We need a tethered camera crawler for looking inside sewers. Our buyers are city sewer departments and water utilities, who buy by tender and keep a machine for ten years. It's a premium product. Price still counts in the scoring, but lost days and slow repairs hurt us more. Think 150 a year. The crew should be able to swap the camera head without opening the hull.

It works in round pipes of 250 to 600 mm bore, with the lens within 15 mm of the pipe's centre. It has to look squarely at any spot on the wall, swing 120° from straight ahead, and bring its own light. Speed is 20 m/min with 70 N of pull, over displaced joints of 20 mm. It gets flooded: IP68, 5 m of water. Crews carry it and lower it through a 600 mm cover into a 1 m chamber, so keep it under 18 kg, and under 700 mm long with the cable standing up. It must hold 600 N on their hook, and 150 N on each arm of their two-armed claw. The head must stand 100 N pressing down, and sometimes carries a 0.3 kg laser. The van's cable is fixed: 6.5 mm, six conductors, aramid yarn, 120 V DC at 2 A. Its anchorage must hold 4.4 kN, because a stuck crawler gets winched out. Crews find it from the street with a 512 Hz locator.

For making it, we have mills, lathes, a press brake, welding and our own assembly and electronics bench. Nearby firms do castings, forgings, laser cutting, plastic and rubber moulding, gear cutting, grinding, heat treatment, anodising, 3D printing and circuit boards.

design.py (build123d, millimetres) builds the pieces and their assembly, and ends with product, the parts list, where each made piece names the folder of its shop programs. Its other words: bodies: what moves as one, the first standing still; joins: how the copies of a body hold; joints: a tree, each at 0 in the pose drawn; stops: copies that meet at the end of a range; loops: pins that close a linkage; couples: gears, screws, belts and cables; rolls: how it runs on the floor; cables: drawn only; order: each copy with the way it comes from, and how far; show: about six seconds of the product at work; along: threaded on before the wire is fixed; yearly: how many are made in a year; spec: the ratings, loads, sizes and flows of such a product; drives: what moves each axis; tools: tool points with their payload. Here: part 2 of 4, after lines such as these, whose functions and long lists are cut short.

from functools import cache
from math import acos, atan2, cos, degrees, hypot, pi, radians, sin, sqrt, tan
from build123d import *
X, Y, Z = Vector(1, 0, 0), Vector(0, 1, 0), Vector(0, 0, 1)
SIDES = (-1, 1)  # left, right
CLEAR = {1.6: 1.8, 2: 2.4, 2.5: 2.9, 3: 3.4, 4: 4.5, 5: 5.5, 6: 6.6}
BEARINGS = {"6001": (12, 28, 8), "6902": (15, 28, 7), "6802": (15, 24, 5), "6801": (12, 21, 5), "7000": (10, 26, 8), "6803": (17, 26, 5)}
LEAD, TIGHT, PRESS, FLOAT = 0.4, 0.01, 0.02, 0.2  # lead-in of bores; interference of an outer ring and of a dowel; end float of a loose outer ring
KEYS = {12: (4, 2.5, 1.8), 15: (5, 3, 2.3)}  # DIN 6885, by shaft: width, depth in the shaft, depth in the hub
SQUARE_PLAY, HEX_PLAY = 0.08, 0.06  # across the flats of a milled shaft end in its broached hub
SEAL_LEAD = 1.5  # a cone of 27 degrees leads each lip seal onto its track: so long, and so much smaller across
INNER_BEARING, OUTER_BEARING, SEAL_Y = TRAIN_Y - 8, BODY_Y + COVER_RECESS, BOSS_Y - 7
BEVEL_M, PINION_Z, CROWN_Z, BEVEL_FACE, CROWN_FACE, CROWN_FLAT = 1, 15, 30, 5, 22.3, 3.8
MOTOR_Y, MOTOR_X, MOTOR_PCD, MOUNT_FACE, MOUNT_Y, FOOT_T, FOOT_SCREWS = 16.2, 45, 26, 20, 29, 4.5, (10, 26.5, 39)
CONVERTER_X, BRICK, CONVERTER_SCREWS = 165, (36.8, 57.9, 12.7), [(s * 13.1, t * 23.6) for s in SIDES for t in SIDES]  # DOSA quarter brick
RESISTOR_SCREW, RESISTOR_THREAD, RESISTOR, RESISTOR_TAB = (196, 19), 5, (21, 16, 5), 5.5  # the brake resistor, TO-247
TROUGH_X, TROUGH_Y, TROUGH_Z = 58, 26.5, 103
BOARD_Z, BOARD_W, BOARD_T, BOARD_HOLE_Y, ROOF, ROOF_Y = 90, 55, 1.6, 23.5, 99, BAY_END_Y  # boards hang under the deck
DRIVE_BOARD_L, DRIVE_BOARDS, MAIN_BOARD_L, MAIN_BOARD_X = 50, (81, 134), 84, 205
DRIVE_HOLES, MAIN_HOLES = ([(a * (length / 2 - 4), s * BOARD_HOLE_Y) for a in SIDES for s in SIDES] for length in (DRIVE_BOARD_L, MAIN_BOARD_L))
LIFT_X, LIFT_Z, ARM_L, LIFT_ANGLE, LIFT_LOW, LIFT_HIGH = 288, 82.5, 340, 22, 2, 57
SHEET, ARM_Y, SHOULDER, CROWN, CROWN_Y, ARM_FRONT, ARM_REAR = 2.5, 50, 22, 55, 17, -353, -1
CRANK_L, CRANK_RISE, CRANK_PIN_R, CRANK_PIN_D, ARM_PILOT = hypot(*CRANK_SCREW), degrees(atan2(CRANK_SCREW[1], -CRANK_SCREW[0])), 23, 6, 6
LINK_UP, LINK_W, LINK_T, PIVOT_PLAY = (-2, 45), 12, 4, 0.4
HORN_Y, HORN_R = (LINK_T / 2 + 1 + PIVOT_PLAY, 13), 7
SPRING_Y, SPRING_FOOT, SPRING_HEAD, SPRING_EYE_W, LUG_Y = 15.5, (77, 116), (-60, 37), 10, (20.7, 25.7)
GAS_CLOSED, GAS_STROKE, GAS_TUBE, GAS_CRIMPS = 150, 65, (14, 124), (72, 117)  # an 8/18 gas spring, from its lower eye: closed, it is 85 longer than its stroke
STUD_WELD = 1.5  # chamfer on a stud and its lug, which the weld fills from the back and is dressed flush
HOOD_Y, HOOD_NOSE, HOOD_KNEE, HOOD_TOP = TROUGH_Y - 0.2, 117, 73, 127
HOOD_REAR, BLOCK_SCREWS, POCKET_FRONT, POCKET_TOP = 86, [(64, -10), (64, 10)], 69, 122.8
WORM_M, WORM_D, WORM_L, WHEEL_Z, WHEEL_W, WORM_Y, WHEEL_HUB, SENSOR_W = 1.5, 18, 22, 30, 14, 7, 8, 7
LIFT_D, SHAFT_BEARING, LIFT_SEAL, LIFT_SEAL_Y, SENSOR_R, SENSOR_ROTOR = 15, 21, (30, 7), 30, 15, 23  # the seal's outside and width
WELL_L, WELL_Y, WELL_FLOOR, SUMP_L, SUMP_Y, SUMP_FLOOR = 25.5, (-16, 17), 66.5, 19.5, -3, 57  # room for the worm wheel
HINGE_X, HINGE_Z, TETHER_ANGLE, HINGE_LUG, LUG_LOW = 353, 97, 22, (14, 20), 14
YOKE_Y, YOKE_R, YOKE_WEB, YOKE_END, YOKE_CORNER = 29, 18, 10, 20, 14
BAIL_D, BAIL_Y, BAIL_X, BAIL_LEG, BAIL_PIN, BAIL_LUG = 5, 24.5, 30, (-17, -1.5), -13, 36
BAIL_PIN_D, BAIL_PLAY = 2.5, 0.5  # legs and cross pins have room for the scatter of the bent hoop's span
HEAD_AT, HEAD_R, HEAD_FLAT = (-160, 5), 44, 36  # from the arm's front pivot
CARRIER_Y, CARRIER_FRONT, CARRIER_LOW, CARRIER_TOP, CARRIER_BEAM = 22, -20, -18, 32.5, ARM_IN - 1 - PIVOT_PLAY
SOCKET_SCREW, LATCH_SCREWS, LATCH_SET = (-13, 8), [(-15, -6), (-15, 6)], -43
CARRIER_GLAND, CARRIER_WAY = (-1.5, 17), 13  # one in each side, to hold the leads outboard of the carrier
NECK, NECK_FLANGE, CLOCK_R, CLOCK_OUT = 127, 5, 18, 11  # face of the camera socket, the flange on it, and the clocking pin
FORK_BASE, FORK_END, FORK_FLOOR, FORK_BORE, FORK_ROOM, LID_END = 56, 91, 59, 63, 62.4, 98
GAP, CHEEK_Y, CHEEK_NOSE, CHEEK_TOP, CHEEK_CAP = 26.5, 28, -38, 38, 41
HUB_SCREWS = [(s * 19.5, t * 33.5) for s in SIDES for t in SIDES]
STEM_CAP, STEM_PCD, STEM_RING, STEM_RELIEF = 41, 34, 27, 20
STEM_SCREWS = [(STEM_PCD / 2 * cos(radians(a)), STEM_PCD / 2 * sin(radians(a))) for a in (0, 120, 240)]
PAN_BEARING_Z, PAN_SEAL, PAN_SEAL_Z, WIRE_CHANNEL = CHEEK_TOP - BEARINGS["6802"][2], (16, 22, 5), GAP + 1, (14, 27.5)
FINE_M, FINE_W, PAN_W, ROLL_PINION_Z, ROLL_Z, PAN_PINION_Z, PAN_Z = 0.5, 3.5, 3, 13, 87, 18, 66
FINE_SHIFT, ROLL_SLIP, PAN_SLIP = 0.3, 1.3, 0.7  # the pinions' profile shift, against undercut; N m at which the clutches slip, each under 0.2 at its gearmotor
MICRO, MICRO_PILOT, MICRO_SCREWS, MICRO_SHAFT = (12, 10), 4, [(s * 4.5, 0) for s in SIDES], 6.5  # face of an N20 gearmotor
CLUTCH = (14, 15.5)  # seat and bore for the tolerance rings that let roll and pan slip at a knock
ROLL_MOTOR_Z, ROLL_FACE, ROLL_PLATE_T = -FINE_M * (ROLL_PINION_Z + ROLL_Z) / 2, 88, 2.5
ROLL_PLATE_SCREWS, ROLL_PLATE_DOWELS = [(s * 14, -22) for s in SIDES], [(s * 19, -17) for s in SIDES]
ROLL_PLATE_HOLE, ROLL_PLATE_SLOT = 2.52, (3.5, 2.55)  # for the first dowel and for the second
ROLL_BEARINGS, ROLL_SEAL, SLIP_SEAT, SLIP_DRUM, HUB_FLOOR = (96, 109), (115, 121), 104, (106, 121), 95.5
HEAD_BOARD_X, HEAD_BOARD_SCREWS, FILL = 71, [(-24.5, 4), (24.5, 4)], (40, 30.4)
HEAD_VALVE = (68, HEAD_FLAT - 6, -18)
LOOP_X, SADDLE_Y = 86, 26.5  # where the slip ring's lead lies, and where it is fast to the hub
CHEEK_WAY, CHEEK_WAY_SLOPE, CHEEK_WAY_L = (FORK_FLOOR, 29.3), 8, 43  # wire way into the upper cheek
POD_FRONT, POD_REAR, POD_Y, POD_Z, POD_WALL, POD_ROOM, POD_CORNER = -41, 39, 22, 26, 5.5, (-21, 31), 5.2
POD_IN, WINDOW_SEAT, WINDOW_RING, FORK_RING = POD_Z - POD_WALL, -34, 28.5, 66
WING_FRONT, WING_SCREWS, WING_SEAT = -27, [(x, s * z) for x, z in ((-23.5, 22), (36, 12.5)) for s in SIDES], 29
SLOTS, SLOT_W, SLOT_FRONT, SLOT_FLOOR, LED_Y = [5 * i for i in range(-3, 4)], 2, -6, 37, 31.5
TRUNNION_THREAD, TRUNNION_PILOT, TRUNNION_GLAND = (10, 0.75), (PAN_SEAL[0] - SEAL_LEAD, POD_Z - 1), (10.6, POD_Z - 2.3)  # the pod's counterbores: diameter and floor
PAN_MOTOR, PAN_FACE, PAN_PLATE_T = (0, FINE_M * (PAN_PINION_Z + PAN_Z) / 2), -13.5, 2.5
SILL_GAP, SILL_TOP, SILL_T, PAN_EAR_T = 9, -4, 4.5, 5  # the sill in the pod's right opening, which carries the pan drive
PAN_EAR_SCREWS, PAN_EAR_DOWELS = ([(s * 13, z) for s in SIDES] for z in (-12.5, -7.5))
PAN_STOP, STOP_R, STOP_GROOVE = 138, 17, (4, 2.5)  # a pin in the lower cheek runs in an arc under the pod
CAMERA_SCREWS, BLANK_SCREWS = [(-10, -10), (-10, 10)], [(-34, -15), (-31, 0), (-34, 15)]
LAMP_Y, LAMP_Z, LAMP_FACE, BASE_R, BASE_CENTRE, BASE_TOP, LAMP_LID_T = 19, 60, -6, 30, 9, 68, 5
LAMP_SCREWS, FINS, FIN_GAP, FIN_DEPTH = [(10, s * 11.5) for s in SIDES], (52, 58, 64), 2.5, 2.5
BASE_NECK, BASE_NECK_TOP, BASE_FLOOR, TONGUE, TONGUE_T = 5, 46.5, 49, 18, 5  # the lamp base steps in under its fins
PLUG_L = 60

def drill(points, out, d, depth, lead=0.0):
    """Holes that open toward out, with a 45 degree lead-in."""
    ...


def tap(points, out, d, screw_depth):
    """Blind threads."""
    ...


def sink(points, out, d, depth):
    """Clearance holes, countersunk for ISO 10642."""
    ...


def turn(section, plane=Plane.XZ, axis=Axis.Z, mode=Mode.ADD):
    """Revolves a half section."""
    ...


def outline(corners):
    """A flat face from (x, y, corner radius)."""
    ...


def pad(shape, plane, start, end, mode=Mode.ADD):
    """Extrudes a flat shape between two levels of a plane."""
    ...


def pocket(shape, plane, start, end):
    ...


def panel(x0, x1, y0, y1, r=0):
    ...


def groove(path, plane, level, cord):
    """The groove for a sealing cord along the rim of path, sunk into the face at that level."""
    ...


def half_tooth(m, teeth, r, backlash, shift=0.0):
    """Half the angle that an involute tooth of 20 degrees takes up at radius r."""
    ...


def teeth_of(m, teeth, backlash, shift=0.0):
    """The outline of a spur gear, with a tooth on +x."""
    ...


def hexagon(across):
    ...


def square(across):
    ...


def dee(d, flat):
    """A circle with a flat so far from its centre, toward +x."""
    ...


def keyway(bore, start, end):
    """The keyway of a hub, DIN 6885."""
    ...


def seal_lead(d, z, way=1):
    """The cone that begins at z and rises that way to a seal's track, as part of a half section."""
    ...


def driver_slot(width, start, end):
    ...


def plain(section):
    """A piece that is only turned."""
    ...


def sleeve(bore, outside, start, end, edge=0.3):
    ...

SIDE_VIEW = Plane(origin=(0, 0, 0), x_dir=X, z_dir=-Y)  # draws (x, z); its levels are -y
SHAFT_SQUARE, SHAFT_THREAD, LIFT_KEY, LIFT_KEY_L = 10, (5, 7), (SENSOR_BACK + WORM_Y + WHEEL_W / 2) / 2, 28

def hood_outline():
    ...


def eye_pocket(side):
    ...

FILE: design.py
@cache
def make_spring_block():
    """Hood over the lower eyes of the gas springs; it bears against the trough's front wall. Their pin slides in, and a set screw keeps it."""
    with BuildPart() as part:
        pad(outline([(TROUGH_X, TROUGH_Z), (HOOD_REAR, TROUGH_Z), (HOOD_REAR, HOOD_TOP), (HOOD_KNEE, HOOD_TOP, 6), (TROUGH_X, HOOD_NOSE)]), SIDE_VIEW, -HOOD_Y, HOOD_Y)
        pad(hood_outline(), Plane.XY, TROUGH_Z, HOOD_TOP, Mode.INTERSECT)
        for s in SIDES:
            pocket(eye_pocket(s), Plane.XY, TROUGH_Z, POCKET_TOP)
            drill([(SPRING_FOOT[0], s * HOOD_Y, SPRING_FOOT[1])], s * Y, 6.03, HOOD_Y)
        drill([(HOOD_REAR, 0, SPRING_FOOT[1])], X, 4, HOOD_REAR - SPRING_FOOT[0])
        tap([(x, y, TROUGH_Z) for x, y in BLOCK_SCREWS], -Z, 4, 8)
    return part.part


@cache
def make_spring_lug():
    """Welded under a flank of the arm; the origin is on the stud's axis, at the arm's middle."""
    roof = ARM_Y + SHOULDER - SHEET * sqrt(2) - SPRING_HEAD[1]
    with BuildPart() as part:
        pad(outline([(-7, -7, 5), (7, -7, 5), (7, 20), (-7, 20)]), Plane.XY, *LUG_Y)
        pocket(outline([(roof - LUG_Y[0], LUG_Y[0]), (25, LUG_Y[0]), (25, LUG_Y[1]), (roof - LUG_Y[1], LUG_Y[1])]), Plane.YZ, -8, 8)
        drill([(0, 0, LUG_Y[0])], -Z, 6, 5, 0.3)
        drill([(0, 0, LUG_Y[1])], Z, 6, 5, STUD_WELD)
    return part.part


STUD_CLIP = SPRING_Y - SPRING_EYE_W / 2 - 0.9
SPRING_STUD = [(0, STUD_CLIP - 1.2), (5.96, STUD_CLIP - 1.2, 0.4), (5.96, STUD_CLIP), (5, STUD_CLIP), (5, STUD_CLIP + 0.75), (5.96, STUD_CLIP + 0.75), (5.96, LUG_Y[1], STUD_WELD), (0, LUG_Y[1])]


@cache
def make_spring_stud():
    return plain(SPRING_STUD)


# ================================================================ tether joint: z runs along the tether from the hinge
@cache
def make_tether_yoke():
    """x runs along the tether."""
    with BuildPart() as part:
        with BuildSketch(SIDE_VIEW):
            Circle(YOKE_R)
            Rectangle(YOKE_END, 2 * YOKE_R, align=(Align.MIN, Align.CENTER))
        extrude(amount=YOKE_Y, both=True)
        pad(panel(YOKE_END, BAIL_LUG, *BAIL_LEG), SIDE_VIEW, -YOKE_Y, YOKE_Y)
        for ends in ((-YOKE_R, YOKE_WEB), (YOKE_END, BAIL_LUG)):
            pocket(panel(*ends, -HINGE_LUG[1] - 0.2, HINGE_LUG[1] + 0.2), Plane.XY, -YOKE_R, YOKE_R)
        pocket(panel(-YOKE_Y - 1, YOKE_Y + 1, 0, YOKE_R + 1) - panel(-YOKE_Y, YOKE_Y, -YOKE_R, YOKE_R, YOKE_CORNER), Plane.YZ, YOKE_WEB + 2, YOKE_END)
        drill([(YOKE_END, 0, 0)], X, 26, YOKE_END - YOKE_WEB)
        for s in SIDES:
            drill([(0, s * YOKE_Y, 0)], s * Y, 10, 11)
            drill([(BAIL_X, s * BAIL_Y, BAIL_LEG[1])], Z, BAIL_D + BAIL_PLAY, BAIL_LEG[1] - BAIL_LEG[0])
            drill([(BAIL_LUG, s * BAIL_Y, BAIL_PIN)], X, BAIL_PIN_D - PRESS, 13)
    return part.part


HINGE_PIN = [(0, HINGE_LUG[0]), (7.9, HINGE_LUG[0], 0.4), (7.9, HINGE_LUG[1] + 0.2), (10, HINGE_LUG[1] + 0.2, 0.6), (10, YOKE_Y, 0.6), (0, YOKE_Y)]
# Tether connector: spigot 22 H7/f7, nut M30 x 1.5. Going in, the key meets at 12 from home
SOCKET_FLOOR, BARREL_END, SOCKET_MOUTH, KEY_R, KEY_OUT, PLUG_RING, PLUG_END, INSERT_D = 28, 37, 46, 9.3, 12, 43.5, 66, 14
KEY_D = 2.5
KEYWAY_W, KEYWAY_FLOOR = KEY_D + 0.2, KEY_R - KEY_D / 2 - 0.25  # the key only clocks the plug: the spigot centres it
BARREL_WAIST = [(2 * YOKE_R, BAIL_X - 5, 1.5), (29, BAIL_X - 5), (29, BAIL_X + 5), (2 * YOKE_R, BAIL_X + 5, 1)]  # room for the hook under the bail
TETHER_BARREL = [(INSERT_D, YOKE_WEB + 0.5, 1.5), (26, YOKE_WEB + 0.5, 1), (26, YOKE_END - 2.5), (23.8, YOKE_END - 2.5), (23.8, YOKE_END), (2 * YOKE_R, YOKE_END, 1), *BARREL_WAIST, (2 * YOKE_R, BARREL_END, 0.5),
                 (27.8, BARREL_END), (27.8, BARREL_END + 2.5), (30, BARREL_END + 2.5), (30, SOCKET_MOUTH, 1), (22, SOCKET_MOUTH, 0.8), (22, SOCKET_FLOOR), (INSERT_D, SOCKET_FLOOR, 0.3)]
TETHER_PLUG = [(INSERT_D, SOCKET_FLOOR + 0.2, 0.3), (21.97, SOCKET_FLOOR + 0.2, 0.8), (21.97, PLUG_RING - 1.05), (19.6, PLUG_RING - 1.05), (19.6, PLUG_RING + 1.05), (21.97, PLUG_RING + 1.05), (21.97, SOCKET_MOUTH),
               (28, SOCKET_MOUTH), (28, SOCKET_MOUTH + 3, 0.3), (24, SOCKET_MOUTH + 3), (24, PLUG_END, 1), (10, PLUG_END, 0.5), (10, 40), (INSERT_D, 40)]
RING_END, RING_KNURL = SOCKET_MOUTH + 8, (41, 50.5)
TETHER_RING = [(30, BARREL_END + 0.5), (35, BARREL_END + 0.5, 0.6), *[p for z in (RING_KNURL[0] - 1, RING_KNURL[1]) for p in ((35, z), (34, z), (34, z + 1), (35, z + 1))], (35, RING_END, 0.6), (24.2, RING_END, 0.3),
               (24.2, SOCKET_MOUTH + 3), (30.4, SOCKET_MOUTH + 3), (30.4, SOCKET_MOUTH), (30, SOCKET_MOUTH)]
CONE_START, CONE_END, CONE_FLATS, GUARD_END = RING_END + 1, 113, (24, 82), 160
CONE_MOUTH, CONE_THROAT, GLAND_THREAD, GLAND_FLOOR = PLUG_END + 4, PLUG_END + 23.25, CONE_END - 8, CONE_END - 11
TETHER_CONE = [(24, CONE_START), (33, CONE_START, 0.5), (33, CONE_MOUTH), (21, CONE_END, 0.5), (14, CONE_END), (14, GLAND_THREAD), (12.5, GLAND_THREAD), (12.5, GLAND_FLOOR), (9, GLAND_FLOOR),
               (9, CONE_THROAT), (16, CONE_MOUTH), (24.4, CONE_MOUTH), (24.4, CONE_MOUTH - 3), (24, CONE_MOUTH - 3)]
TETHER_WEDGE = [(6.6, PLUG_END), (16, PLUG_END), (16, CONE_MOUTH), (9.6, CONE_MOUTH + 17.6), (6.6, CONE_MOUTH + 17.6)]  # pinches the aramid yarn in the cone


@cache
def make_hinge_pin():
    with BuildPart() as part:
        turn(HINGE_PIN)
        driver_slot(1.5, YOKE_Y - 2, YOKE_Y)
    return part.part


@cache
def make_tether_barrel():
    """The crawler's half of the connector; the pigtail is potted in behind its pins."""
    with BuildPart() as part:
        turn(TETHER_BARREL)
        drill([(KEY_R, 0, SOCKET_FLOOR)], Z, KEY_D - PRESS, 7)
    return part.part


@cache
def make_tether_plug():
    """The cable's half; the splice behind its sockets is potted."""
    with BuildPart() as part:
        turn(TETHER_PLUG)
        with BuildSketch(Plane.YZ.offset(KEYWAY_FLOOR)) as way:
            with Locations((0, SOCKET_FLOOR)):
                SlotCenterToCenter(2 * KEY_OUT, KEYWAY_W, rotation=90)
        extrude(way.sketch, 5, mode=Mode.SUBTRACT)
    return part.part


@cache
def make_tether_ring():
    """The knurled coupling nut, captive between plug and cone."""
    return plain(TETHER_RING)


@cache
def make_tether_cone():
    across, start = CONE_FLATS
    with BuildPart() as part:
        turn(TETHER_CONE)
        pocket(square(40) - panel(-20, 20, -across / 2, across / 2), Plane.XY, start, CONE_END)  # for a spanner
    return part.part


@cache
def make_tether_wedge():
    return plain(TETHER_WEDGE)


@cache
def make_bail():
    """The hoop of hard-drawn wire that the lowering hook takes. Its legs stand across the pull, and are pinned; x runs along the tether."""
    foot, spring_line = BAIL_LEG
    with BuildPart() as part:
        with BuildLine(Plane.YZ.offset(BAIL_X)) as path:
            Line((-BAIL_Y, foot), (-BAIL_Y, spring_line))
            ThreePointArc((-BAIL_Y, spring_line), (0, spring_line + BAIL_Y), (BAIL_Y, spring_line))
            Line((BAIL_Y, spring_line), (BAIL_Y, foot))
        with BuildSketch(Plane((BAIL_X, -BAIL_Y, foot))):
            Circle(BAIL_D / 2)
        sweep(path=path.wire())
        drill([(BAIL_X + BAIL_D, s * BAIL_Y, BAIL_PIN) for s in SIDES], X, BAIL_PIN_D + BAIL_PLAY, 2 * BAIL_D)
    return part.part


# ================================================================ carrier and roll joint
@cache
def make_carrier():
    """Hangs on arm and link and stays level; the origin is the arm's front pivot."""
    x, z = LINK_UP
    axis = (CARRIER_FRONT, 0, HEAD_AT[1])
    with BuildPart() as part:
        pad(outline([(CARRIER_FRONT, CARRIER_LOW), (10, CARRIER_LOW, 4), (10, 12, 5), (-3, CARRIER_TOP), (CARRIER_FRONT, CARRIER_TOP)]), SIDE_VIEW, -CARRIER_Y, CARRIER_Y)
        Cylinder(9, 2 * CARRIER_BEAM, rotation=(90, 0, 0))
        foot = [(u, 12 + (10 - u) * (CARRIER_TOP - 12) / 13) for u in (8, x + HORN_R)]
        pad(outline([(x - HORN_R, 10), foot[0], (*foot[1], 8.5), (x + HORN_R, z + HORN_R, HORN_R - 0.1), (x - HORN_R, z + HORN_R, HORN_R - 0.1)]), SIDE_VIEW, -HORN_Y[1], -HORN_Y[0])
        drill([(x, HORN_Y[0], z)], -Y, 6, 10)
        drill([axis], -X, 36, 14, LEAD)
        drill([axis], -X, 20, 23)
        for s in SIDES:
            tap([(0, s * CARRIER_BEAM, 0)], s * Y, 6, 9)
            drill([(SOCKET_SCREW[0], s * CARRIER_Y, SOCKET_SCREW[1])], s * Y, 5, 8)
            drill([(CARRIER_GLAND[0], s * CARRIER_Y, CARRIER_GLAND[1])], s * Y, 8, 8)
        drill([(CARRIER_GLAND[0], CARRIER_Y, CARRIER_GLAND[1])], Y, 6.75, 2 * CARRIER_Y)
        drill([(CARRIER_FRONT, 0, CARRIER_WAY)], -X, 12, 23)  # joins the glands' way to the socket
        tap([(u, y, CARRIER_TOP) for u, y in LATCH_SCREWS], Z, 3, 5)
    return part.part


@cache
def make_latch_block():
    """Overhangs the coupling nut; its ball plunger sits in the knurl and keeps the nut from working loose."""
    with BuildPart() as part:
        pad(outline([(-57, -9, 2), (-50, -12, 3), (-10, -12, 2), (-10, 12, 2), (-50, 12, 3), (-57, 9, 2)]), Plane.XY, 0, 8)
        drill([(LATCH_SET, 0, 8)], Z, 6, 8)
        sink([(x, y, 8) for x, y in LATCH_SCREWS], Z, 3, 8)
    return part.part


# These lie along z, which counts from the pan axis. Camera socket: spigot 30 H9/d9, nut M45 x 1.5.
# Going in, the spigot meets at 18 from home, the clocking pin at 11, the thread at 7 and the contacts at 5.
NECK_BACK, NUT_THREAD = NECK - NECK_FLANGE, 7
SOCKET_BACK = CARRIER_FRONT - HEAD_AT[0]
CAMERA_SOCKET = [(30, NECK, 0.8), (45, NECK, 1), (45, NECK + 10), (42.6, NECK + 10), (42.6, SOCKET_BACK), (35.96, SOCKET_BACK), (35.96, SOCKET_BACK + 14, 0.5), (20, SOCKET_BACK + 14, 0.3), (20, NECK + 19), (30, NECK + 19)]
COUPLING_NUT = [(35, 100, 0.4), (50, 100, 0.8), (50, 106), (54, 106, 0.6), (54, 121, 0.6), (50.5, 121), (50.5, 122.5), (52, 122.5), (52, 126), (50.5, 126), (50.5, 127.5), (52, 127.5),
                (52, NECK + 11, 0.6), (45.4, NECK + 11, 0.4), (45.4, NECK + NUT_THREAD), (45, NECK + NUT_THREAD), (45, NECK - 1), (45.6, NECK - 1), (45.6, NECK_BACK), (35, NECK_BACK)]
SPIGOT_D, NECK_RINGS = 29.9, (NECK + 4, NECK + 10)
ROLL_SPIGOT = [(9, 88.5, 0.5), (CLUTCH[0], 88.5, 0.4), (CLUTCH[0], FORK_END - 1.1), (13.4, FORK_END - 1.1), (13.4, FORK_END), (CLUTCH[0], FORK_END), (CLUTCH[0], ROLL_BEARINGS[0] + 0.2),
               (17, ROLL_BEARINGS[0] + 0.2, 0.3), (17, ROLL_BEARINGS[1] + 5), *seal_lead(20, ROLL_BEARINGS[1] + 5),
               (20, NECK_BACK), (42, NECK_BACK, 0.4), (42, NECK), (SPIGOT_D, NECK), *[p for z in NECK_RINGS for p in ((SPIGOT_D, z - 1.05), (27.6, z - 1.05), (27.6, z + 1.05), (SPIGOT_D, z + 1.05))],
               (SPIGOT_D, NECK + 18, 0.8), (20, NECK + 18, 0.3), (20, NECK + 8), (12.6, NECK + 8), (12.6, SLIP_SEAT), (9, SLIP_SEAT)]
SPIGOT_SEATS = [(17, ROLL_BEARINGS[0] + 0.2, ROLL_BEARINGS[1] + 5), (20, ROLL_BEARINGS[1] + 5, NECK_BACK)]  # ground, for bearings and seal; the seal's track is hardened
ROLL_SEAT = BEARINGS["6803"][1] - TIGHT
ROLL_HUB = [(ROLL_SEAT, HUB_FLOOR, 0.4), (60.6, HUB_FLOOR), (60.6, FORK_END - 2), (FORK_BORE - 0.08, FORK_END - 2, 0.3), (FORK_BORE - 0.08, FORK_END), (2 * HEAD_R, FORK_END, 0.5), (2 * HEAD_R, LID_END, 1.5), (34, LID_END),
            (34, ROLL_SEAL[1], 0.5), (28, ROLL_SEAL[1], 0.4), (28, ROLL_SEAL[0]), (ROLL_SEAT, ROLL_SEAL[0], 0.3), (ROLL_SEAT, ROLL_BEARINGS[1]), (23.5, ROLL_BEARINGS[1]), (23.5, ROLL_BEARINGS[0] + 5),
            (ROLL_SEAT, ROLL_BEARINGS[0] + 5)]
ROLL_TIP = FINE_M * (ROLL_Z + 2 - 2 * FINE_SHIFT)
ROLL_GEAR = [(CLUTCH[1], FORK_END, 0.3), (ROLL_TIP, FORK_END), (ROLL_TIP, FORK_END + FINE_W), (19.5, FORK_END + FINE_W), (19.5, ROLL_BEARINGS[0]), (CLUTCH[1], ROLL_BEARINGS[0], 0.3)]
FINE_BACKLASH = 0.04


@cache
def make_camera_socket():
    with BuildPart() as part:
        turn(CAMERA_SOCKET)
        for s in SIDES:
            pocket(panel(-12, 12, *sorted((s * 16.5, s * 20))), Plane.XY, SOCKET_BACK + 3, SOCKET_BACK + 11)  # flats for the two locking screws
        drill([(CLOCK_R, 0, NECK)], -Z, 3.1, CLOCK_OUT + 0.5, LEAD)
    return part.part


@cache
def make_coupling_nut():
    return plain(COUPLING_NUT)


@cache
def make_roll_spigot():
    """Stands still in the socket; the head turns on it."""
    with BuildPart() as part:
        turn(ROLL_SPIGOT)
        drill([(CLOCK_R, 0, NECK)], Z, 3 - PRESS, NECK_FLANGE)
    return part.part


@cache
def make_roll_hub():
    """Rear wall of the head, with the roll bearings; its x is the head's z."""
    with BuildPart() as part:
        turn(ROLL_HUB)
        pad(panel(-50, 50, -HEAD_FLAT, HEAD_FLAT), Plane.XY, 80, 130, Mode.INTERSECT)
        sink([(z, y, LID_END) for y, z in HUB_SCREWS], Z, 3, LID_END - FORK_END)
    return part.part


@cache
def make_roll_gear():
    with BuildPart() as part:
        turn(ROLL_GEAR)
        pad(teeth_of(FINE_M, ROLL_Z, FINE_BACKLASH, -FINE_SHIFT), Plane.XY, 90, 97, Mode.INTERSECT)
    return part.part


PINION_BORE, PINION_FLAT = 3.04, 1.02  # on a 3 mm D shaft, with retaining compound


def head_pinion(teeth):
    with BuildPart() as part:
        pad(teeth_of(FINE_M, teeth, FINE_BACKLASH, FINE_SHIFT), Plane.XY, 0, FINE_W)
        pocket(dee(PINION_BORE, PINION_FLAT), Plane.XY, 0, FINE_W)
    return part.part


@cache
def make_roll_pinion():
    return head_pinion(ROLL_PINION_Z)


@cache
def make_pan_pinion():
    return head_pinion(PAN_PINION_Z)


def roll_plate_outline():
    return outline([(-25, -13, 3), (-16.5, -25, 4), (-6, -29.3, 6), (6, -29.3, 6), (16.5, -25, 4), (25, -13, 3)])


def dowel_slot():
    with BuildSketch() as shape:
        with Locations(ROLL_PLATE_DOWELS[1]):
            SlotOverall(*ROLL_PLATE_SLOT)
    return shape.sketch


@cache
def make_roll_motor_plate():
    """Two dowels and the gearmotor's pilot set the mesh: one dowel locates the plate, and the other clocks it by a slot."""
    with BuildPart() as part:
        pad(roll_plate_outline(), Plane.XY, 0, ROLL_PLATE_T)
        drill([(0, ROLL_MOTOR_Z, ROLL_PLATE_T)], Z, MICRO_PILOT, ROLL_PLATE_T)
        sink([(x, ROLL_MOTOR_Z + y, ROLL_PLATE_T) for x, y in MICRO_SCREWS], Z, 1.6, ROLL_PLATE_T)
        drill([(y, z, ROLL_PLATE_T) for y, z in ROLL_PLATE_SCREWS], Z, CLEAR[2.5], ROLL_PLATE_T)
        drill([(*ROLL_PLATE_DOWELS[0], ROLL_PLATE_T)], Z, ROLL_PLATE_HOLE, ROLL_PLATE_T)
        pocket(dowel_slot(), Plane.XY, 0, ROLL_PLATE_T)
    return part.part


# ================================================================ fork, pod and lamps
def base_outline(grow=0.0, front=LAMP_FACE, corner=0):
    """The D of the lamp base."""
    r = BASE_R + grow
    with BuildSketch() as shape:
        with BuildLine():
            Polyline((BASE_CENTRE, r), (front, r), (front, -r), (BASE_CENTRE, -r))
            ThreePointArc((BASE_CENTRE, -r), (BASE_CENTRE + r, 0), (BASE_CENTRE, r))
        make_face()
        if corner:
            fillet(shape.vertices().group_by(Axis.X)[0], corner)
    return shape.sketch


def cheek_seal():
    return panel(-15.5, WIRE_CHANNEL[1] + 3, -15.5, 15.5, 12)


def ring_path(d):
    with BuildSketch() as shape:
        Circle(d / 2)
    return shape.sketch


FORK_BLANK = [(0, CHEEK_NOSE), (2 * HEAD_R - 10, CHEEK_NOSE), (2 * HEAD_R, CHEEK_NOSE + 12), (2 * HEAD_R, FORK_END, 0.5), (FORK_BORE, FORK_END, 0.4), (FORK_BORE, ROLL_FACE), (0, ROLL_FACE)]
FORK_AXES = Plane(origin=(0, 0, 0), x_dir=Y, z_dir=-Z)  # draws a half section (radius, x)


def cheek_outline(nose, corner):
    half = [(nose, CHEEK_Y, corner), (FORK_BASE, CHEEK_Y, 6.2), (FORK_BASE, HEAD_FLAT - 1.5), (FORK_BASE + 1.5, HEAD_FLAT), (FORK_END + 1, HEAD_FLAT)]
    return outline([(p[0], -p[1], *p[2:]) for p in half] + half[::-1])


def fork_room(ledges):
    """The room for the roll drive and the head board, seen from the rear."""
    with BuildSketch() as shape:
        Circle(FORK_ROOM / 2)
        with Locations(*[(s * 29.5, -32) for s in SIDES]):
            Rectangle(40, 40, mode=Mode.SUBTRACT)
        if ledges:
            with Locations(*[(y + (10 if y > 0 else -10), z) for y, z in HEAD_BOARD_SCREWS]):
                SlotCenterToCenter(20, 7, mode=Mode.SUBTRACT)
        fillet(shape.vertices().filter_by(lambda v: abs(hypot(v.X, v.Y) - FORK_ROOM / 2) < 0.01 and abs(v.Y) > 0.1 and v.Y < 20), 3.2)
    return shape.sketch


@cache
def make_fork():
    """Roll housing and both cheeks, from one bar."""
    with BuildPart() as part:
        turn(FORK_BLANK, FORK_AXES, Axis.X)
        pocket(panel(-50, 95, -50, 50) - cheek_outline(-CHEEK_Y, CHEEK_Y - 0.1), Plane.XY, 0, 50)
        pocket(panel(-50, 95, -50, 50) - cheek_outline(CHEEK_NOSE, 14), Plane.XY, -50, 0)
        pocket(panel(-50, FORK_BASE, -50, 50), Plane.XY, -GAP, GAP)
        pocket(base_outline(0.3 - BASE_NECK, -50, 0), Plane.XY, CHEEK_TOP, 50)  # seat of the lamp base
        drill([(0, 0, -50)], -Z, STEM_CAP, 50 - CHEEK_TOP)  # centres the stem
        for s, floor in zip(SIDES, (PAN_BEARING_Z, PAN_BEARING_Z - FLOAT)):  # the lower bearing locates the pod, the upper one floats
            drill([(0, 0, s * CHEEK_TOP)], s * Z, BEARINGS["6802"][1], CHEEK_TOP - floor, LEAD)
            drill([(0, 0, s * floor)], s * Z, PAN_SEAL[1], floor - PAN_SEAL_Z, 0.3)
            drill([(0, 0, s * PAN_SEAL_Z)], s * Z, PAN_SEAL[0] + 0.5, PAN_SEAL_Z - GAP)  # this rim holds the seal against the gas, and shields it from grit
        drill([(-STOP_R, 0, -CHEEK_TOP)], -Z, 3 - PRESS, CHEEK_TOP - GAP)
        groove(cheek_seal(), Plane.XY, CHEEK_TOP, 1.5)
        groove(ring_path(STEM_RING + 1), Plane((0, 0, 0), z_dir=-Z), CHEEK_TOP, 1)
        tap([(x, y, CHEEK_TOP) for x, y in LAMP_SCREWS], Z, 3, 5)
        tap([(x, y, -CHEEK_TOP) for x, y in STEM_SCREWS], -Z, 2.5, 5)
        pocket(panel(*WIRE_CHANNEL, -3.5, 3.5, 3.2), Plane.XY, 30.5, CHEEK_TOP)
        pocket(fork_room(False), Plane.YZ, HEAD_BOARD_X, ROLL_FACE)
        pocket(fork_room(True), Plane.YZ, FORK_FLOOR, HEAD_BOARD_X)
        groove(ring_path(FORK_RING + 1.5), Plane.YZ, FORK_END, 1.5)
        tap([(FORK_END, y, z) for y, z in HUB_SCREWS], X, 3, 5)
        tap([(ROLL_FACE, y, z) for y, z in ROLL_PLATE_SCREWS], X, 2.5, 4)
        drill([(ROLL_FACE, y, z) for y, z in ROLL_PLATE_DOWELS], X, 2.5 - PRESS, 5)
        tap([(HEAD_BOARD_X, y, z) for y, z in HEAD_BOARD_SCREWS], X, 2.5, 4.4)
        way = Vector(cos(radians(CHEEK_WAY_SLOPE)), 0, -sin(radians(CHEEK_WAY_SLOPE)))
        drill([Vector(CHEEK_WAY[0], 0, CHEEK_WAY[1]) + way * 8], way, 4.5, CHEEK_WAY_L)
        drill([(FILL[0], -CHEEK_Y, FILL[1])], -Y, 3, 7)  # lets the air out while the head is flushed
        drill([(FILL[0], -CHEEK_Y, FILL[1])], -Y, 2.5, CHEEK_Y)
        drill([(HEAD_VALVE[0], HEAD_FLAT, HEAD_VALVE[2])], Y, 11, HEAD_FLAT - HEAD_VALVE[1])  # for the fill valve
        drill([HEAD_VALVE], Y, 5, 7)
        drill([HEAD_VALVE], Y, 4.2, HEAD_VALVE[1])
    return part.part

TRUNNION_BORE, TRUNNION_RING, TRUNNION_COLLAR, TRUNNION_END, TRUNNION_SLOT = 6.5, 9, PAN_BEARING_Z - 0.6, CHEEK_TOP - 0.2, 2
PAN_JOURNAL = BEARINGS["6802"][0] + TIGHT
TRUNNION = [(TRUNNION_BORE, POD_IN, 0.3), (TRUNNION_THREAD[0], POD_IN, 0.4), (TRUNNION_THREAD[0], TRUNNION_GLAND[1]), (TRUNNION_RING, TRUNNION_GLAND[1]), (TRUNNION_RING, TRUNNION_PILOT[1]),
            (TRUNNION_PILOT[0] - 0.02, TRUNNION_PILOT[1], 0.2), (TRUNNION_PILOT[0] - 0.02, POD_Z), (PAN_SEAL[0], POD_Z + SEAL_LEAD), (PAN_SEAL[0], TRUNNION_COLLAR),
            (17.5, TRUNNION_COLLAR), (17.5, PAN_BEARING_Z), (PAN_JOURNAL, PAN_BEARING_Z), (PAN_JOURNAL, TRUNNION_END, 0.3), (TRUNNION_BORE, TRUNNION_END, 0.3)]
TRUNNION_SEATS = [(PAN_JOURNAL, PAN_BEARING_Z, TRUNNION_END), (PAN_SEAL[0], POD_Z, TRUNNION_COLLAR)]  # ground, for bearing and seal; the seal's track is hardened
PAN_GEAR_Z, PAN_HEX, STEM_D = POD_IN - 0.5, 5, 6.2  # the stem and its gear lie along z, which counts down from the roll axis
PAN_CLIP_Z = PAN_GEAR_Z - PAN_W
PAN_STEM = [(0, PAN_CLIP_Z - 1.6), (4.9, PAN_CLIP_Z - 1.6, 0.2), (4.9, PAN_CLIP_Z - 0.75), (4, PAN_CLIP_Z - 0.75), (4, PAN_CLIP_Z), (5.7, PAN_CLIP_Z), (5.7, PAN_GEAR_Z), (STEM_D, PAN_GEAR_Z), (STEM_D, CHEEK_TOP),
            (STEM_CAP - 0.1, CHEEK_TOP, 0.2), (STEM_CAP - 0.1, CHEEK_CAP, 0.5), (0, CHEEK_CAP)]


@cache
def make_trunnion():
    """Screwed into the pod with 8 N m, by the slot in its end. Its pilot centres it, its shoulder takes knocks, and an O-ring in its undercut seals the thread."""
    with BuildPart() as part:
        turn(TRUNNION)
        driver_slot(TRUNNION_SLOT, TRUNNION_END - TRUNNION_SLOT, TRUNNION_END)
    return part.part


@cache
def make_pan_stem():
    """Caps the lower bearing and reaches up through the trunnion to hold the pan gear still."""
    with BuildPart() as part:
        turn(PAN_STEM)
        pocket(ring_path(STEM_RELIEF) - ring_path(STEM_D), Plane.XY, CHEEK_TOP, CHEEK_TOP + 0.5)
        pocket(panel(-5, 5, -5, 5) - hexagon(PAN_HEX - HEX_PLAY), Plane.XY, PAN_CLIP_Z, PAN_GEAR_Z)
        sink([(x, y, CHEEK_CAP) for x, y in STEM_SCREWS], Z, 2.5, CHEEK_CAP - CHEEK_TOP)
    return part.part


@cache
def make_pan_gear():
    with BuildPart() as part:
        pad(teeth_of(FINE_M, PAN_Z, FINE_BACKLASH, -FINE_SHIFT), Plane.XY, 0, PAN_W)
        drill([(0, 0, PAN_W)], Z, CLUTCH[1], PAN_W)
    return part.part


@cache
def make_pan_gear_hub():
    with BuildPart() as part:
        Cylinder(CLUTCH[0] / 2, PAN_W, align=(Align.CENTER, Align.CENTER, Align.MIN))
        pocket(hexagon(PAN_HEX), Plane.XY, 0, PAN_W)
    return part.part


def stop_path():
    """The middle of the pod's stop groove; the pin is 1 narrower than the groove."""
    reach = PAN_STOP - degrees(0.5 / STOP_R)
    return Edge.make_circle(STOP_R, start_angle=180 - reach, end_angle=180 + reach)


def pod_seal():
    return panel(POD_ROOM[0] - 1.7, POD_ROOM[1] + 1.7, -POD_IN - 1.7, POD_IN + 1.7, POD_CORNER + 1.7)


@cache
def make_pod():
    """Middle block of the camera, open to both sides."""
    front, rear = POD_ROOM
    over_sill = outline([(front, SILL_TOP, 3.2), (-SILL_GAP, SILL_TOP, 1), (-SILL_GAP, -POD_IN, 3.2), (SILL_GAP, -POD_IN, 3.2), (SILL_GAP, SILL_TOP, 1), (rear, SILL_TOP, 3.2),
                         (rear, POD_IN, POD_CORNER), (front, POD_IN, POD_CORNER)])
    with BuildPart() as part:
        pad(panel(POD_FRONT, POD_REAR, -POD_Y, POD_Y), Plane.XY, -POD_Z, POD_Z)
        chamfer(part.faces().sort_by(Axis.X)[0].edges(), 2)
        pocket(panel(front, rear, -POD_IN, POD_IN, POD_CORNER), SIDE_VIEW, SILL_T - POD_Y, POD_Y)
        pocket(over_sill, SIDE_VIEW, -POD_Y, SILL_T - POD_Y)
        drill([(x, POD_Y, z) for x, z in PAN_EAR_SCREWS], Y, 2.5, SILL_T)
        drill([(x, POD_Y, z) for x, z in PAN_EAR_DOWELS], Y, 2.5 - PRESS, SILL_T)
        groove(pod_seal(), SIDE_VIEW, POD_Y, 1)
        groove(pod_seal(), Plane((0, 0, 0), x_dir=X, z_dir=Y), POD_Y, 1)
        drill([(POD_FRONT, 0, 0)], -X, 36, 5)  # M36 x 1
        drill([(POD_FRONT, 0, 0)], -X, 35, WINDOW_SEAT - POD_FRONT)
        drill([(POD_FRONT, 0, 0)], -X, 26.1, POD_ROOM[0] - POD_FRONT + 1)
        groove(ring_path(WINDOW_RING + 1.5), Plane((0, 0, 0), z_dir=-X), -WINDOW_SEAT, 1.5)
        for s in SIDES:
            drill([(0, 0, s * POD_Z)], s * Z, TRUNNION_PILOT[0], POD_Z - TRUNNION_PILOT[1])
            drill([(0, 0, s * TRUNNION_PILOT[1])], s * Z, TRUNNION_GLAND[0], TRUNNION_PILOT[1] - TRUNNION_GLAND[1], 0.2)
            drill([(0, 0, s * POD_Z)], s * Z, TRUNNION_THREAD[0], POD_WALL)
            tap([(x, s * POD_Y, z) for x, z in WING_SCREWS], s * Y, 2.5, 5)
        with BuildSketch(Plane.XY.offset(-POD_Z)) as arc:
            SlotArc(stop_path(), STOP_GROOVE[0])
        extrude(arc.sketch, STOP_GROOVE[1], dir=Z, mode=Mode.SUBTRACT)
        sink([(x, y, POD_Z) for x, y in CAMERA_SCREWS], Z, 2.5, POD_WALL)
        tap([(x, y, POD_Z) for x, y in BLANK_SCREWS], Z, 2.5, 6)  # for a laser with its own cell, used looking ahead
        drill([(x, y, POD_Z) for x, y in BLANK_SCREWS], Z, 2.5, 2, lead=1.55)
    return part.part


LENS_SIZE, LED_SEAT, LED_LEADS = (14, 36), WING_FRONT + 6, 2.7


def lamp_oval(shrink=0.0):
    with BuildSketch() as shape:
        SlotOverall(LENS_SIZE[1] - 2 * shrink, LENS_SIZE[0] - 2 * shrink, rotation=90)
    return shape.sketch


@cache
def make_lamp_wing():
    """Slotted LED lamp that closes the pod's +y side; turned over, it closes the other."""
    face = Plane((0, LED_Y, 0), x_dir=Y, z_dir=X)
    with BuildPart() as part:
        turn([(0, WING_FRONT), (2 * HEAD_R - 3, WING_FRONT), (2 * HEAD_R, WING_FRONT + 10), (2 * HEAD_R, POD_REAR), (0, POD_REAR)], FORK_AXES, Axis.X)
        pad(outline([(WING_FRONT, POD_Y), (POD_REAR, POD_Y), (POD_REAR, HEAD_R - 6), (POD_REAR - 7, HEAD_R + 1), (WING_FRONT, HEAD_R + 1)]), Plane.XY, -POD_Z, POD_Z, Mode.INTERSECT)
        pocket(panel(LED_SEAT + 3, POD_ROOM[1] - 1, -POD_IN, POD_IN, 7), SIDE_VIEW, -POD_Y, -34.5)
        for z in SLOTS:
            pocket(panel(SLOT_FRONT, POD_REAR + 5, z - SLOT_W / 2, z + SLOT_W / 2, SLOT_W / 2 - 0.01), SIDE_VIEW, -SLOT_FLOOR, -50)
        drill([(x, 50, z) for x, z in WING_SCREWS], Y, 5, 50 - WING_SEAT)
        drill([(x, WING_SEAT, z) for x, z in WING_SCREWS], Y, CLEAR[2.5], WING_SEAT - POD_Y)
        pocket(lamp_oval(), face, WING_FRONT, WING_FRONT + 2)
        pocket(lamp_oval(1), face, WING_FRONT, LED_SEAT)
        drill([(LED_SEAT, LED_Y - LED_LEADS, 0)], -X, 6, 5)
    return part.part


@cache
def make_lamp_lens():
    with BuildPart() as part:
        pad(lamp_oval(0.1), Plane.XY, 0, 2)
    return part.part


WINDOW_BEZEL = [(29, 0, 0.3), (36, 0, 0.6), (36, 4.5, 0.6), (32, 4.5), (29, 1.5)]


@cache
def make_window_bezel():
    """M36 x 1; it clamps the window on its O-ring."""
    with BuildPart() as part:
        turn(WINDOW_BEZEL)
        driver_slot(2, 3.7, 4.5)
    return part.part


PAN_WAY = Vector(*PAN_MOTOR).normalized()
PAN_MOTOR_SCREWS = [(PAN_MOTOR[0] + x, PAN_MOTOR[1] + y) for x, y in MICRO_SCREWS]


@cache
def make_pan_bracket():
    """Its ears lie on the pod's side, which sets the mesh, on two dowels. It comes off with the pod in the fork."""
    back, under = POD_Y + PAN_EAR_T, PAN_FACE - PAN_PLATE_T
    half = [(7, PAN_MOTOR[1] - MICRO[1] / 2, 1), (7, POD_Y, 1.6), (16.5, POD_Y), (16.5, back, 1)]
    with BuildPart() as part:
        pad(outline(half + [(-p[0], *p[1:]) for p in half[::-1]]), Plane.XY, under, SILL_TOP)
        pocket(panel(-SILL_GAP, SILL_GAP, 0, back), Plane.XY, PAN_FACE, SILL_TOP)
        drill([(*PAN_MOTOR, PAN_FACE)], Z, MICRO_PILOT, PAN_PLATE_T)
        sink([(x, y, under) for x, y in PAN_MOTOR_SCREWS], -Z, 1.6, PAN_PLATE_T)
        drill([(x, back, z) for x, z in PAN_EAR_SCREWS], Y, CLEAR[2.5], PAN_EAR_T)
        drill([(x, back, z) for x, z in PAN_EAR_DOWELS], Y, 2.52, PAN_EAR_T)
    return part.part


def lamp_seal():
    return base_outline(-2.8, LAMP_FACE + 5.8, 6.2)


@cache
def make_lamp_base():
    """Finned junction box of the twin lamp; its tongue caps the upper pan bearing."""
    with BuildPart() as part:
        pad(base_outline(corner=2), Plane.XY, BASE_NECK_TOP, BASE_TOP)
        pad(base_outline(-BASE_NECK, corner=2), Plane.XY, CHEEK_TOP, BASE_NECK_TOP)
        for z in FINS:
            pocket(base_outline(1, LAMP_FACE - 1, 0) - base_outline(-FIN_DEPTH, LAMP_FACE - 2, 0), Plane.XY, z - FIN_GAP / 2, z + FIN_GAP / 2)
        pad(outline([(-TONGUE, -TONGUE, 14), (0, -TONGUE), (0, TONGUE), (-TONGUE, TONGUE, 14)]), Plane.XY, CHEEK_TOP, CHEEK_TOP + TONGUE_T)
        pocket(base_outline(-5, LAMP_FACE + 8, 4), Plane.XY, BASE_FLOOR, BASE_TOP)
        pocket(panel(4, WIRE_CHANNEL[1], -4, 4, 3.2), Plane.XY, CHEEK_TOP, BASE_FLOOR)
        drill([(0, 0, CHEEK_TOP)], -Z, BEARINGS["6802"][1] + 1, 2 * FLOAT)
        drill([(0, 0, CHEEK_TOP)], -Z, 16, 3.8)
        groove(lamp_seal(), Plane.XY, BASE_TOP, 1.5)
        drill([(LAMP_FACE, s * LAMP_Y, LAMP_Z) for s in SIDES], -X, 12, 10)  # M12 x 1
        drill([(x, y, BASE_FLOOR) for x, y in LAMP_SCREWS], Z, CLEAR[3], BASE_FLOOR - CHEEK_TOP)
    return part.part


LID_ROUND, LID_CORNER, LID_BEVEL = 4, 5, (6, 3)


@cache
def make_lamp_lid():
    with BuildPart() as part:
        pad(base_outline(corner=LID_CORNER), Plane.XY, 0, LAMP_LID_T)
        fillet(part.edges().group_by(Axis.Z)[-1], LID_ROUND)
        pocket(outline([(LAMP_FACE, LAMP_LID_T - LID_BEVEL[1]), (LAMP_FACE + LID_BEVEL[0], LAMP_LID_T), (LAMP_FACE, LAMP_LID_T)]), SIDE_VIEW, -BASE_R, BASE_R)
        sink([(x, y, LAMP_LID_T) for x, y in LAMP_SCREWS], Z, 3, LAMP_LID_T)
        drill([(2, 0, LAMP_LID_T)], Z, 4, 2.5)
    return part.part


# The lamps lie along z, which counts forward from the lamp base. The seat takes a 25 mm MR8 reflector bulb.
LAMP_BARREL = [(6.5, -7), (12, -7, 0.6), (12, -1.6), (10.6, -1.6), (10.6, 0), (31, 0, 1), *[p for z in (3, 7, 11) for p in ((31, z), (27, z), (27, z + 2), (31, z + 2))],
               (33, 13), (33, 17), (29.6, 17), (29.6, 19), (31, 19), (31, 29, 0.6), (25.4, 29), (25.4, 27), (23, 27), (23, 15), (12, 15), (12, 4), (6.5, 4)]
LAMP_BEZEL = [(31, 17), (36, 17, 0.6), (36, 20), (34.5, 20), (34.5, 21), (36, 21), (36, 34, 1.2), (29, 34), (26.5, 32.8), (26.5, 31.8), (29.8, 31.8), (29.8, 29.3), (31.4, 29.3), (31.4, 27), (31, 27)]


@cache
def make_lamp_barrel():
    return plain(LAMP_BARREL)


@cache
def make_lamp_bezel():
    return plain(LAMP_BEZEL)


# ================================================================ circuit boards
def head_board_outline():
    with BuildSketch() as shape:
        Circle(30)
        with Locations((0, -31), (0, 45)):
            Rectangle(70, 40, mode=Mode.SUBTRACT)
    return shape.sketch


def board(shape, holes, d):
    with BuildPart() as part:
        pad(shape, Plane.XY, 0, BOARD_T)
        drill([(x, y, BOARD_T) for x, y in holes], Z, d, BOARD_T)
    return part.part


def board_outline(length):
    return panel(-length / 2, length / 2, -BOARD_W / 2, BOARD_W / 2, 3.5)


@cache
def make_main_board():
    return board(board_outline(MAIN_BOARD_L), MAIN_HOLES, 3.2)


@cache
def make_drive_board():
    return board(board_outline(DRIVE_BOARD_L), DRIVE_HOLES, 3.2)


@cache
def make_head_board():
    return board(head_board_outline(), HEAD_BOARD_SCREWS, 2.7)


@cache
def make_led_board():
    with BuildPart() as part:
        pad(lamp_oval(1.2), Plane.XY, 0, BOARD_T)
    return part.part


# ================================================================ bought parts
@cache
def make_screw(standard, d, length):
    """ISO 4762 cap, ISO 10642 countersunk or ISO 4026 set screw."""
    tip = [(0, -length), (d, -length, 0.12 * d)]
    cap = {1.6: 3, 2: 3.8, 2.5: 4.5, 3: 5.5, 4: 7, 5: 8.5, 6: 10}[d]
    head, top, key = {"ISO4762": ([(d, 0), (cap, 0), (cap, d, 0.1 * d)], d, 0.8 * d), "ISO10642": ([(d, -0.62 * d), (2.24 * d, 0)], 0, 0.63 * d), "ISO4026": ([(d, 0)], 0, 0.5 * d)}[standard]
    with BuildPart() as part:
        turn(tip + head + [(0, top)])
        pocket(hexagon(key), Plane.XY, top - 0.45 * d, top)
    return part.part


@cache
def make_arm_screw():
    """M5, with the head of ISO 7379: its shoulder pilots the arm's ear."""
    top = SHEET + 4.5
    with BuildPart() as part:
        turn([(0, -SHAFT_THREAD[1]), (5, -SHAFT_THREAD[1], 0.6), (5, 0), (ARM_PILOT - 0.03, 0), (ARM_PILOT - 0.03, SHEET), (10, SHEET), (10, top, 0.5), (0, top)])
        pocket(hexagon(3), Plane.XY, top - 2.5, top)
    return part.part


@cache
def make_dowel(d, length):
    return plain([(0, 0), (d, 0, 0.1 * d), (d, length, 0.1 * d), (0, length)])


@cache
def make_ring(bore, outside, width):
    return plain([p[:2] for p in sleeve(bore, outside, 0, width)])


@cache
def make_bearing(size, ring):
    bore, outside, width = BEARINGS[size]
    split_d = round(bore + 0.32 * (outside - bore), 1)
    return plain(sleeve(bore, split_d, 0, width, 0.2) if ring == "inner" else sleeve(split_d + 0.6, outside, 0, width, 0.2))


@cache
def make_lip_seal(shaft, outside, width):
    """Two lips back to back, with grease between them: one keeps the gas in, the other water and grit out."""
    half = [(shaft + 0.8, width / 2 - 0.6), (shaft - 0.3, 1.2), (shaft + 0.6, 0.4), (shaft + 2.5, 0.4), (shaft + 2.5, width / 2 - 0.6), (outside - 2, width / 2 - 0.6), (outside - 2, 0), (outside, 0, 0.3)]
    return plain(half + [(p[0], width - p[1], *p[2:]) for p in half[::-1]])


@cache
def make_o_ring(bore, cord):
    with BuildPart() as part:
        Torus((bore + cord) / 2, cord / 2)
    return part.part


@cache
def make_clip(groove_d, outside, width, gap=0.84):
    """A retaining ring that is open toward +x, by that share of its groove's diameter."""
    with BuildPart() as part:
        add(make_ring(groove_d, outside, width))
        pocket(panel(0, outside, -gap * groove_d / 2, gap * groove_d / 2), Plane.XY, 0, width)
    return part.part


@cache
def make_key(shaft_d, length, round_ends):
    """DIN 6885, as it lies in its shaft."""
    width, depth, _ = KEYS[shaft_d]
    with BuildPart() as part:
        with BuildSketch(Plane.YZ.offset(shaft_d / 2 - depth)):
            SlotOverall(length, width, rotation=90) if round_ends else Rectangle(width, length)
        extrude(amount=width)
    return part.part


@cache
def make_pivot_bush(eye):
    return plain([(8, 0), (14, 0), (14, 1), (10, 1), (10, 1 + eye, 0.3), (8, 1 + eye)])


@cache
def make_plunger():
    """M6 x 8, with its ball half pressed in."""
    return plain([(0, -0.5), (1, -0.5), (2.4, 0), (6, 0, 0.6), (6, 8, 0.4), (0, 8)])


@cache
def make_earth_lug():
    with BuildPart() as part:
        pad(outline([(-4, -4, 3.9), (4, -4, 3), (7, -2), (7, 2), (4, 4, 3), (-4, 4, 3.9)]), Plane.XY, 0, 0.8)
        pad(panel(-2, 2, 0, 3.6, 1.5), Plane.YZ, 6, 13)
        drill([(0, 0, 0.8)], Z, 4.3, 0.8)
    return part.part


def bevel_gear(teeth, mate, back, first_gap):
    """Teeth of a straight bevel gear whose apex is the origin; back is the section behind them."""
    angle, cone = atan2(teeth, mate), BEVEL_M * hypot(teeth, mate) / 2
    along, up = Vector(sin(angle), 0, cos(angle)), Vector(cos(angle), 0, -sin(angle))
    toe, virtual = 1 - BEVEL_FACE / cone, teeth / cos(angle)
    spot = lambda size, height: (2 * ((along * cone + up * height * BEVEL_M) * size).X, ((along * cone + up * height * BEVEL_M) * size).Z)
    turn([spot(toe, -1.4), spot(toe, 1), spot(1, 1), spot(1, -1.8)] + back)
    pitch = BEVEL_M * virtual / 2
    side = [(r * cos(a) - pitch, r * sin(a)) for h in (-1.2, -0.6, 0, 0.6, 1.2) for r in [pitch + h * BEVEL_M] for a in [pi / virtual - half_tooth(BEVEL_M, virtual, r, 0.07)]]
    gap = [along * cone + up * h + Y * w for h, w in side + [(h, -w) for h, w in side[::-1]]]
    cutter = Solid.make_loft([Wire.make_polygon([p * size for p in gap]) for size in (toe - 0.05, 1.05)], ruled=True)
    with PolarLocations(0, teeth, first_gap):
        add(cutter, mode=Mode.SUBTRACT)


@cache
def make_bevel_wheel():
    face, back = CROWN_FACE - MOTOR_Y, INNER_BEARING - MOTOR_Y
    with BuildPart() as part:
        bevel_gear(CROWN_Z, PINION_Z, [(26, back - 1.5), (16, back - 1.5), (16, back), (0, back), (0, face), (19, face)], 0)
        pocket(dee(10, CROWN_FLAT) & Rot(0, 0, 180) * dee(10, CROWN_FLAT), Plane.XY, 0, back)
    return part.part


PINION_END = MOTOR_X - 4


@cache
def make_bevel_pinion():
    """Its long hub runs in the mount's bearing, and slides on the gearmotor's shaft."""
    with BuildPart() as part:
        bevel_gear(PINION_Z, CROWN_Z, [(14, 16.2), (14, MOUNT_FACE), (12 + TIGHT, MOUNT_FACE), (12 + TIGHT, MOUNT_FACE + 5), (11.9, MOUNT_FACE + 5.5), (11.9, PINION_END, 0.4), (0, PINION_END), (0, 11)], 180 / PINION_Z)
        pocket(dee(6.02, 2.52), Plane.XY, 10, PINION_END)
    return part.part


@cache
def make_gearmotor(d, length, pilot, shaft, screws, thread):
    """The case of a gearmotor whose face is z = 0; pilot is (diameter, height)."""
    with BuildPart() as part:
        turn([(0, -length), (d, -length, 0.8), (d, -0.45 * length - 0.5), (d - 1, -0.45 * length), (d, -0.45 * length + 0.5), (d, 0), (pilot[0], 0), (*pilot, 0.3), (shaft + 0.1, pilot[1]), (shaft + 0.1, -5), (0, -5)])
        drill([(x, y, 0) for x, y in screws], Z, thread, 2 * thread + 1)
    return part.part


@cache
def make_micro_motor(length):
    """An N20 gearmotor whose face is z = 0: open gearbox, can, and on the longer one the encoder."""
    with BuildPart() as part:
        pad(panel(-MICRO[0] / 2, MICRO[0] / 2, -MICRO[1] / 2, MICRO[1] / 2, 0.5), Plane.XY, -9, 0)
        pad(ring_path(MICRO[0]) & panel(-MICRO[0], MICRO[0], -MICRO[1] / 2, MICRO[1] / 2), Plane.XY, -length, -9)
        pad(ring_path(MICRO_PILOT - 0.02), Plane.XY, 0, 0.7)
        drill([(0, 0, 0.7)], Z, 3.1, 5.7)
        drill([(x, y, 0) for x, y in MICRO_SCREWS], Z, 1.6, 2.5)
    return part.part


@cache
def make_motor_shaft(d, length, flat):
    with BuildPart() as part:
        turn([(0, -5), (d, -5), (d, length, 0.2), (0, length)])
        pocket(panel(flat, d, -d, d), Plane.XY, 2, length)
    return part.part


@cache
def make_lift_motor_shaft():
    with BuildPart() as part:
        turn([(0, -5), (6, -5), (6, 12.5, 0.3), (0, 12.5)])
        for s in SIDES:
            pocket(panel(-4, 4, *sorted((s * 1.48, s * 4))), Plane.XY, 7.5, 13)
    return part.part


@cache
def make_angle_sensor():
    """It rides on its rotor; its foot, on +x, stands on the floor of the well."""
    with BuildPart() as part:
        pad(outline([(-SENSOR_R, -SENSOR_R, 14), (LIFT_Z - WELL_FLOOR, -SENSOR_R, 1), (LIFT_Z - WELL_FLOOR, SENSOR_R, 1), (-SENSOR_R, SENSOR_R, 14)]), Plane.XY, 0.5, SENSOR_W - 0.5)
        drill([(0, 0, SENSOR_W)], Z, SENSOR_ROTOR + 0.1, SENSOR_W)
    return part.part


@cache
def make_angle_rotor():
    with BuildPart() as part:
        turn(sleeve(LIFT_D + 0.02, SENSOR_ROTOR, 0, SENSOR_W))
        keyway(LIFT_D, 0, SENSOR_W)
    return part.part


@cache
def make_gas_tube():
    """z runs from its eye toward the rod."""
    start, end = GAS_TUBE
    crimps = [p for z in GAS_CRIMPS for p in ((18, z - 1.5), (16.6, z), (18, z + 1.5))]
    with BuildPart() as part:
        turn([(0, 3), (7, 3), (7, start), (18, start, 1.5), *crimps, (18, end, 1), (8.06, end), (8.06, start + 4), (0, start + 4)])
        Cylinder(6, SPRING_EYE_W, rotation=(90, 0, 0))
        Cylinder(3.03, SPRING_EYE_W, rotation=(90, 0, 0), mode=Mode.SUBTRACT)
    return part.part


@cache
def make_gas_rod():
    length = GAS_CLOSED - GAS_TUBE[0] - 4
    with BuildPart() as part:
        turn([(0, -length), (8, -length), (8, -3), (0, -3)])
        Cylinder(6, SPRING_EYE_W, rotation=(90, 0, 0))
        Cylinder(3.02, SPRING_EYE_W, rotation=(90, 0, 0), mode=Mode.SUBTRACT)
    return part.part


@cache
def make_gland():
    """M8 x 1.25, for a cable of 3 to 4 mm."""
    with BuildPart() as part:
        turn([(4.1, -6), (8, -6, 0.6), (8, 0), (10.5, 0), (10.5, 9, 2), (4.1, 9)])
        pad(hexagon(11) - ring_path(8), Plane.XY, 0, 3)
    return part.part


def ribs(d, start, count, step=2.5, depth=0.8):
    return [p for i in range(count) for z in [start + i * step] for p in ((d, z), (d - depth, z + 0.3), (d - depth, z + 0.9), (d, z + 1.2))]


@cache
def make_panel_socket():
    return plain([(0, -8), (12, -8, 0.6), (12, 0), (15.5, 0), (15.5, 3, 0.6), (10, 3), (10, 11, 0.5), (0, 11)])


@cache
def make_lead_plug():
    return plain([(10, 3), (14.5, 3, 0.6), *ribs(14.5, 6, 4), (14.5, 18, 0.6), (12, 18), (12, 33), (9, 41), (3.1, 41), (3.1, 36), (0, 36), (0, 11.5), (10, 11.5)])


@cache
def make_inline_plug():
    return plain([(0, 4), (3.1, 4), (3.1, 0), (9, 0), (13, 4), *ribs(13, 7, 6), (13, 24), (11.5, 24.5), (13, 25), (12.5, 38), *ribs(11.5, 40, 5), (10, PLUG_L, 0.5), (3.1, PLUG_L), (3.1, PLUG_L - 4), (0, PLUG_L - 4)])


@cache
def make_fill_valve():
    with BuildPart() as part:
        turn([(1.5, -5), (5, -5, 0.5), (5, 0), (6, 0), (6, 5.5, 0.6), (1.5, 5.5)])
        pad(hexagon(7) - ring_path(5), Plane.XY, 0, 2.5)
    return part.part


@cache
def make_bend_guard():
    return plain([(6.5, CONE_END - 6.5), (14, CONE_END - 6.5, 0.8), (14, CONE_END), (18, CONE_END), *ribs(18, CONE_END + 2, 11, 4, 3), (17, GUARD_END, 1.5), (6.5, GUARD_END)])


@cache
def make_converter():
    with BuildPart() as part:
        pad(panel(-BRICK[0] / 2, BRICK[0] / 2, -BRICK[1] / 2, BRICK[1] / 2, 2), Plane.XY, 0, BRICK[2])
        drill([(x, y, BRICK[2]) for x, y in CONVERTER_SCREWS], Z, CLEAR[3], BRICK[2])
    return part.part


@cache
def make_brake_resistor():
    """The origin is under its screw; the tub is its heat sink."""
    length, width, height = RESISTOR
    with BuildPart() as part:
        pad(panel(-RESISTOR_TAB, length - RESISTOR_TAB, -width / 2, width / 2, 0.5), Plane.XY, 0, height)
        drill([(0, 0, height)], Z, 3.6, height)
    return part.part


@cache
def make_lead_saddle():
    """It holds the slip ring's lead to the hub, which so turns the ring's rotor and takes any pull."""
    eye = HUB_FLOOR - LOOP_X
    with BuildPart() as part:
        pad(outline([(-3, 0), (3, 0), (3, eye + 3, 2.5), (-3, eye + 3, 2.5)]), Plane.YZ, -3, 3)
        drill([(3, 0, eye)], X, 2.6, 6)
    return part.part
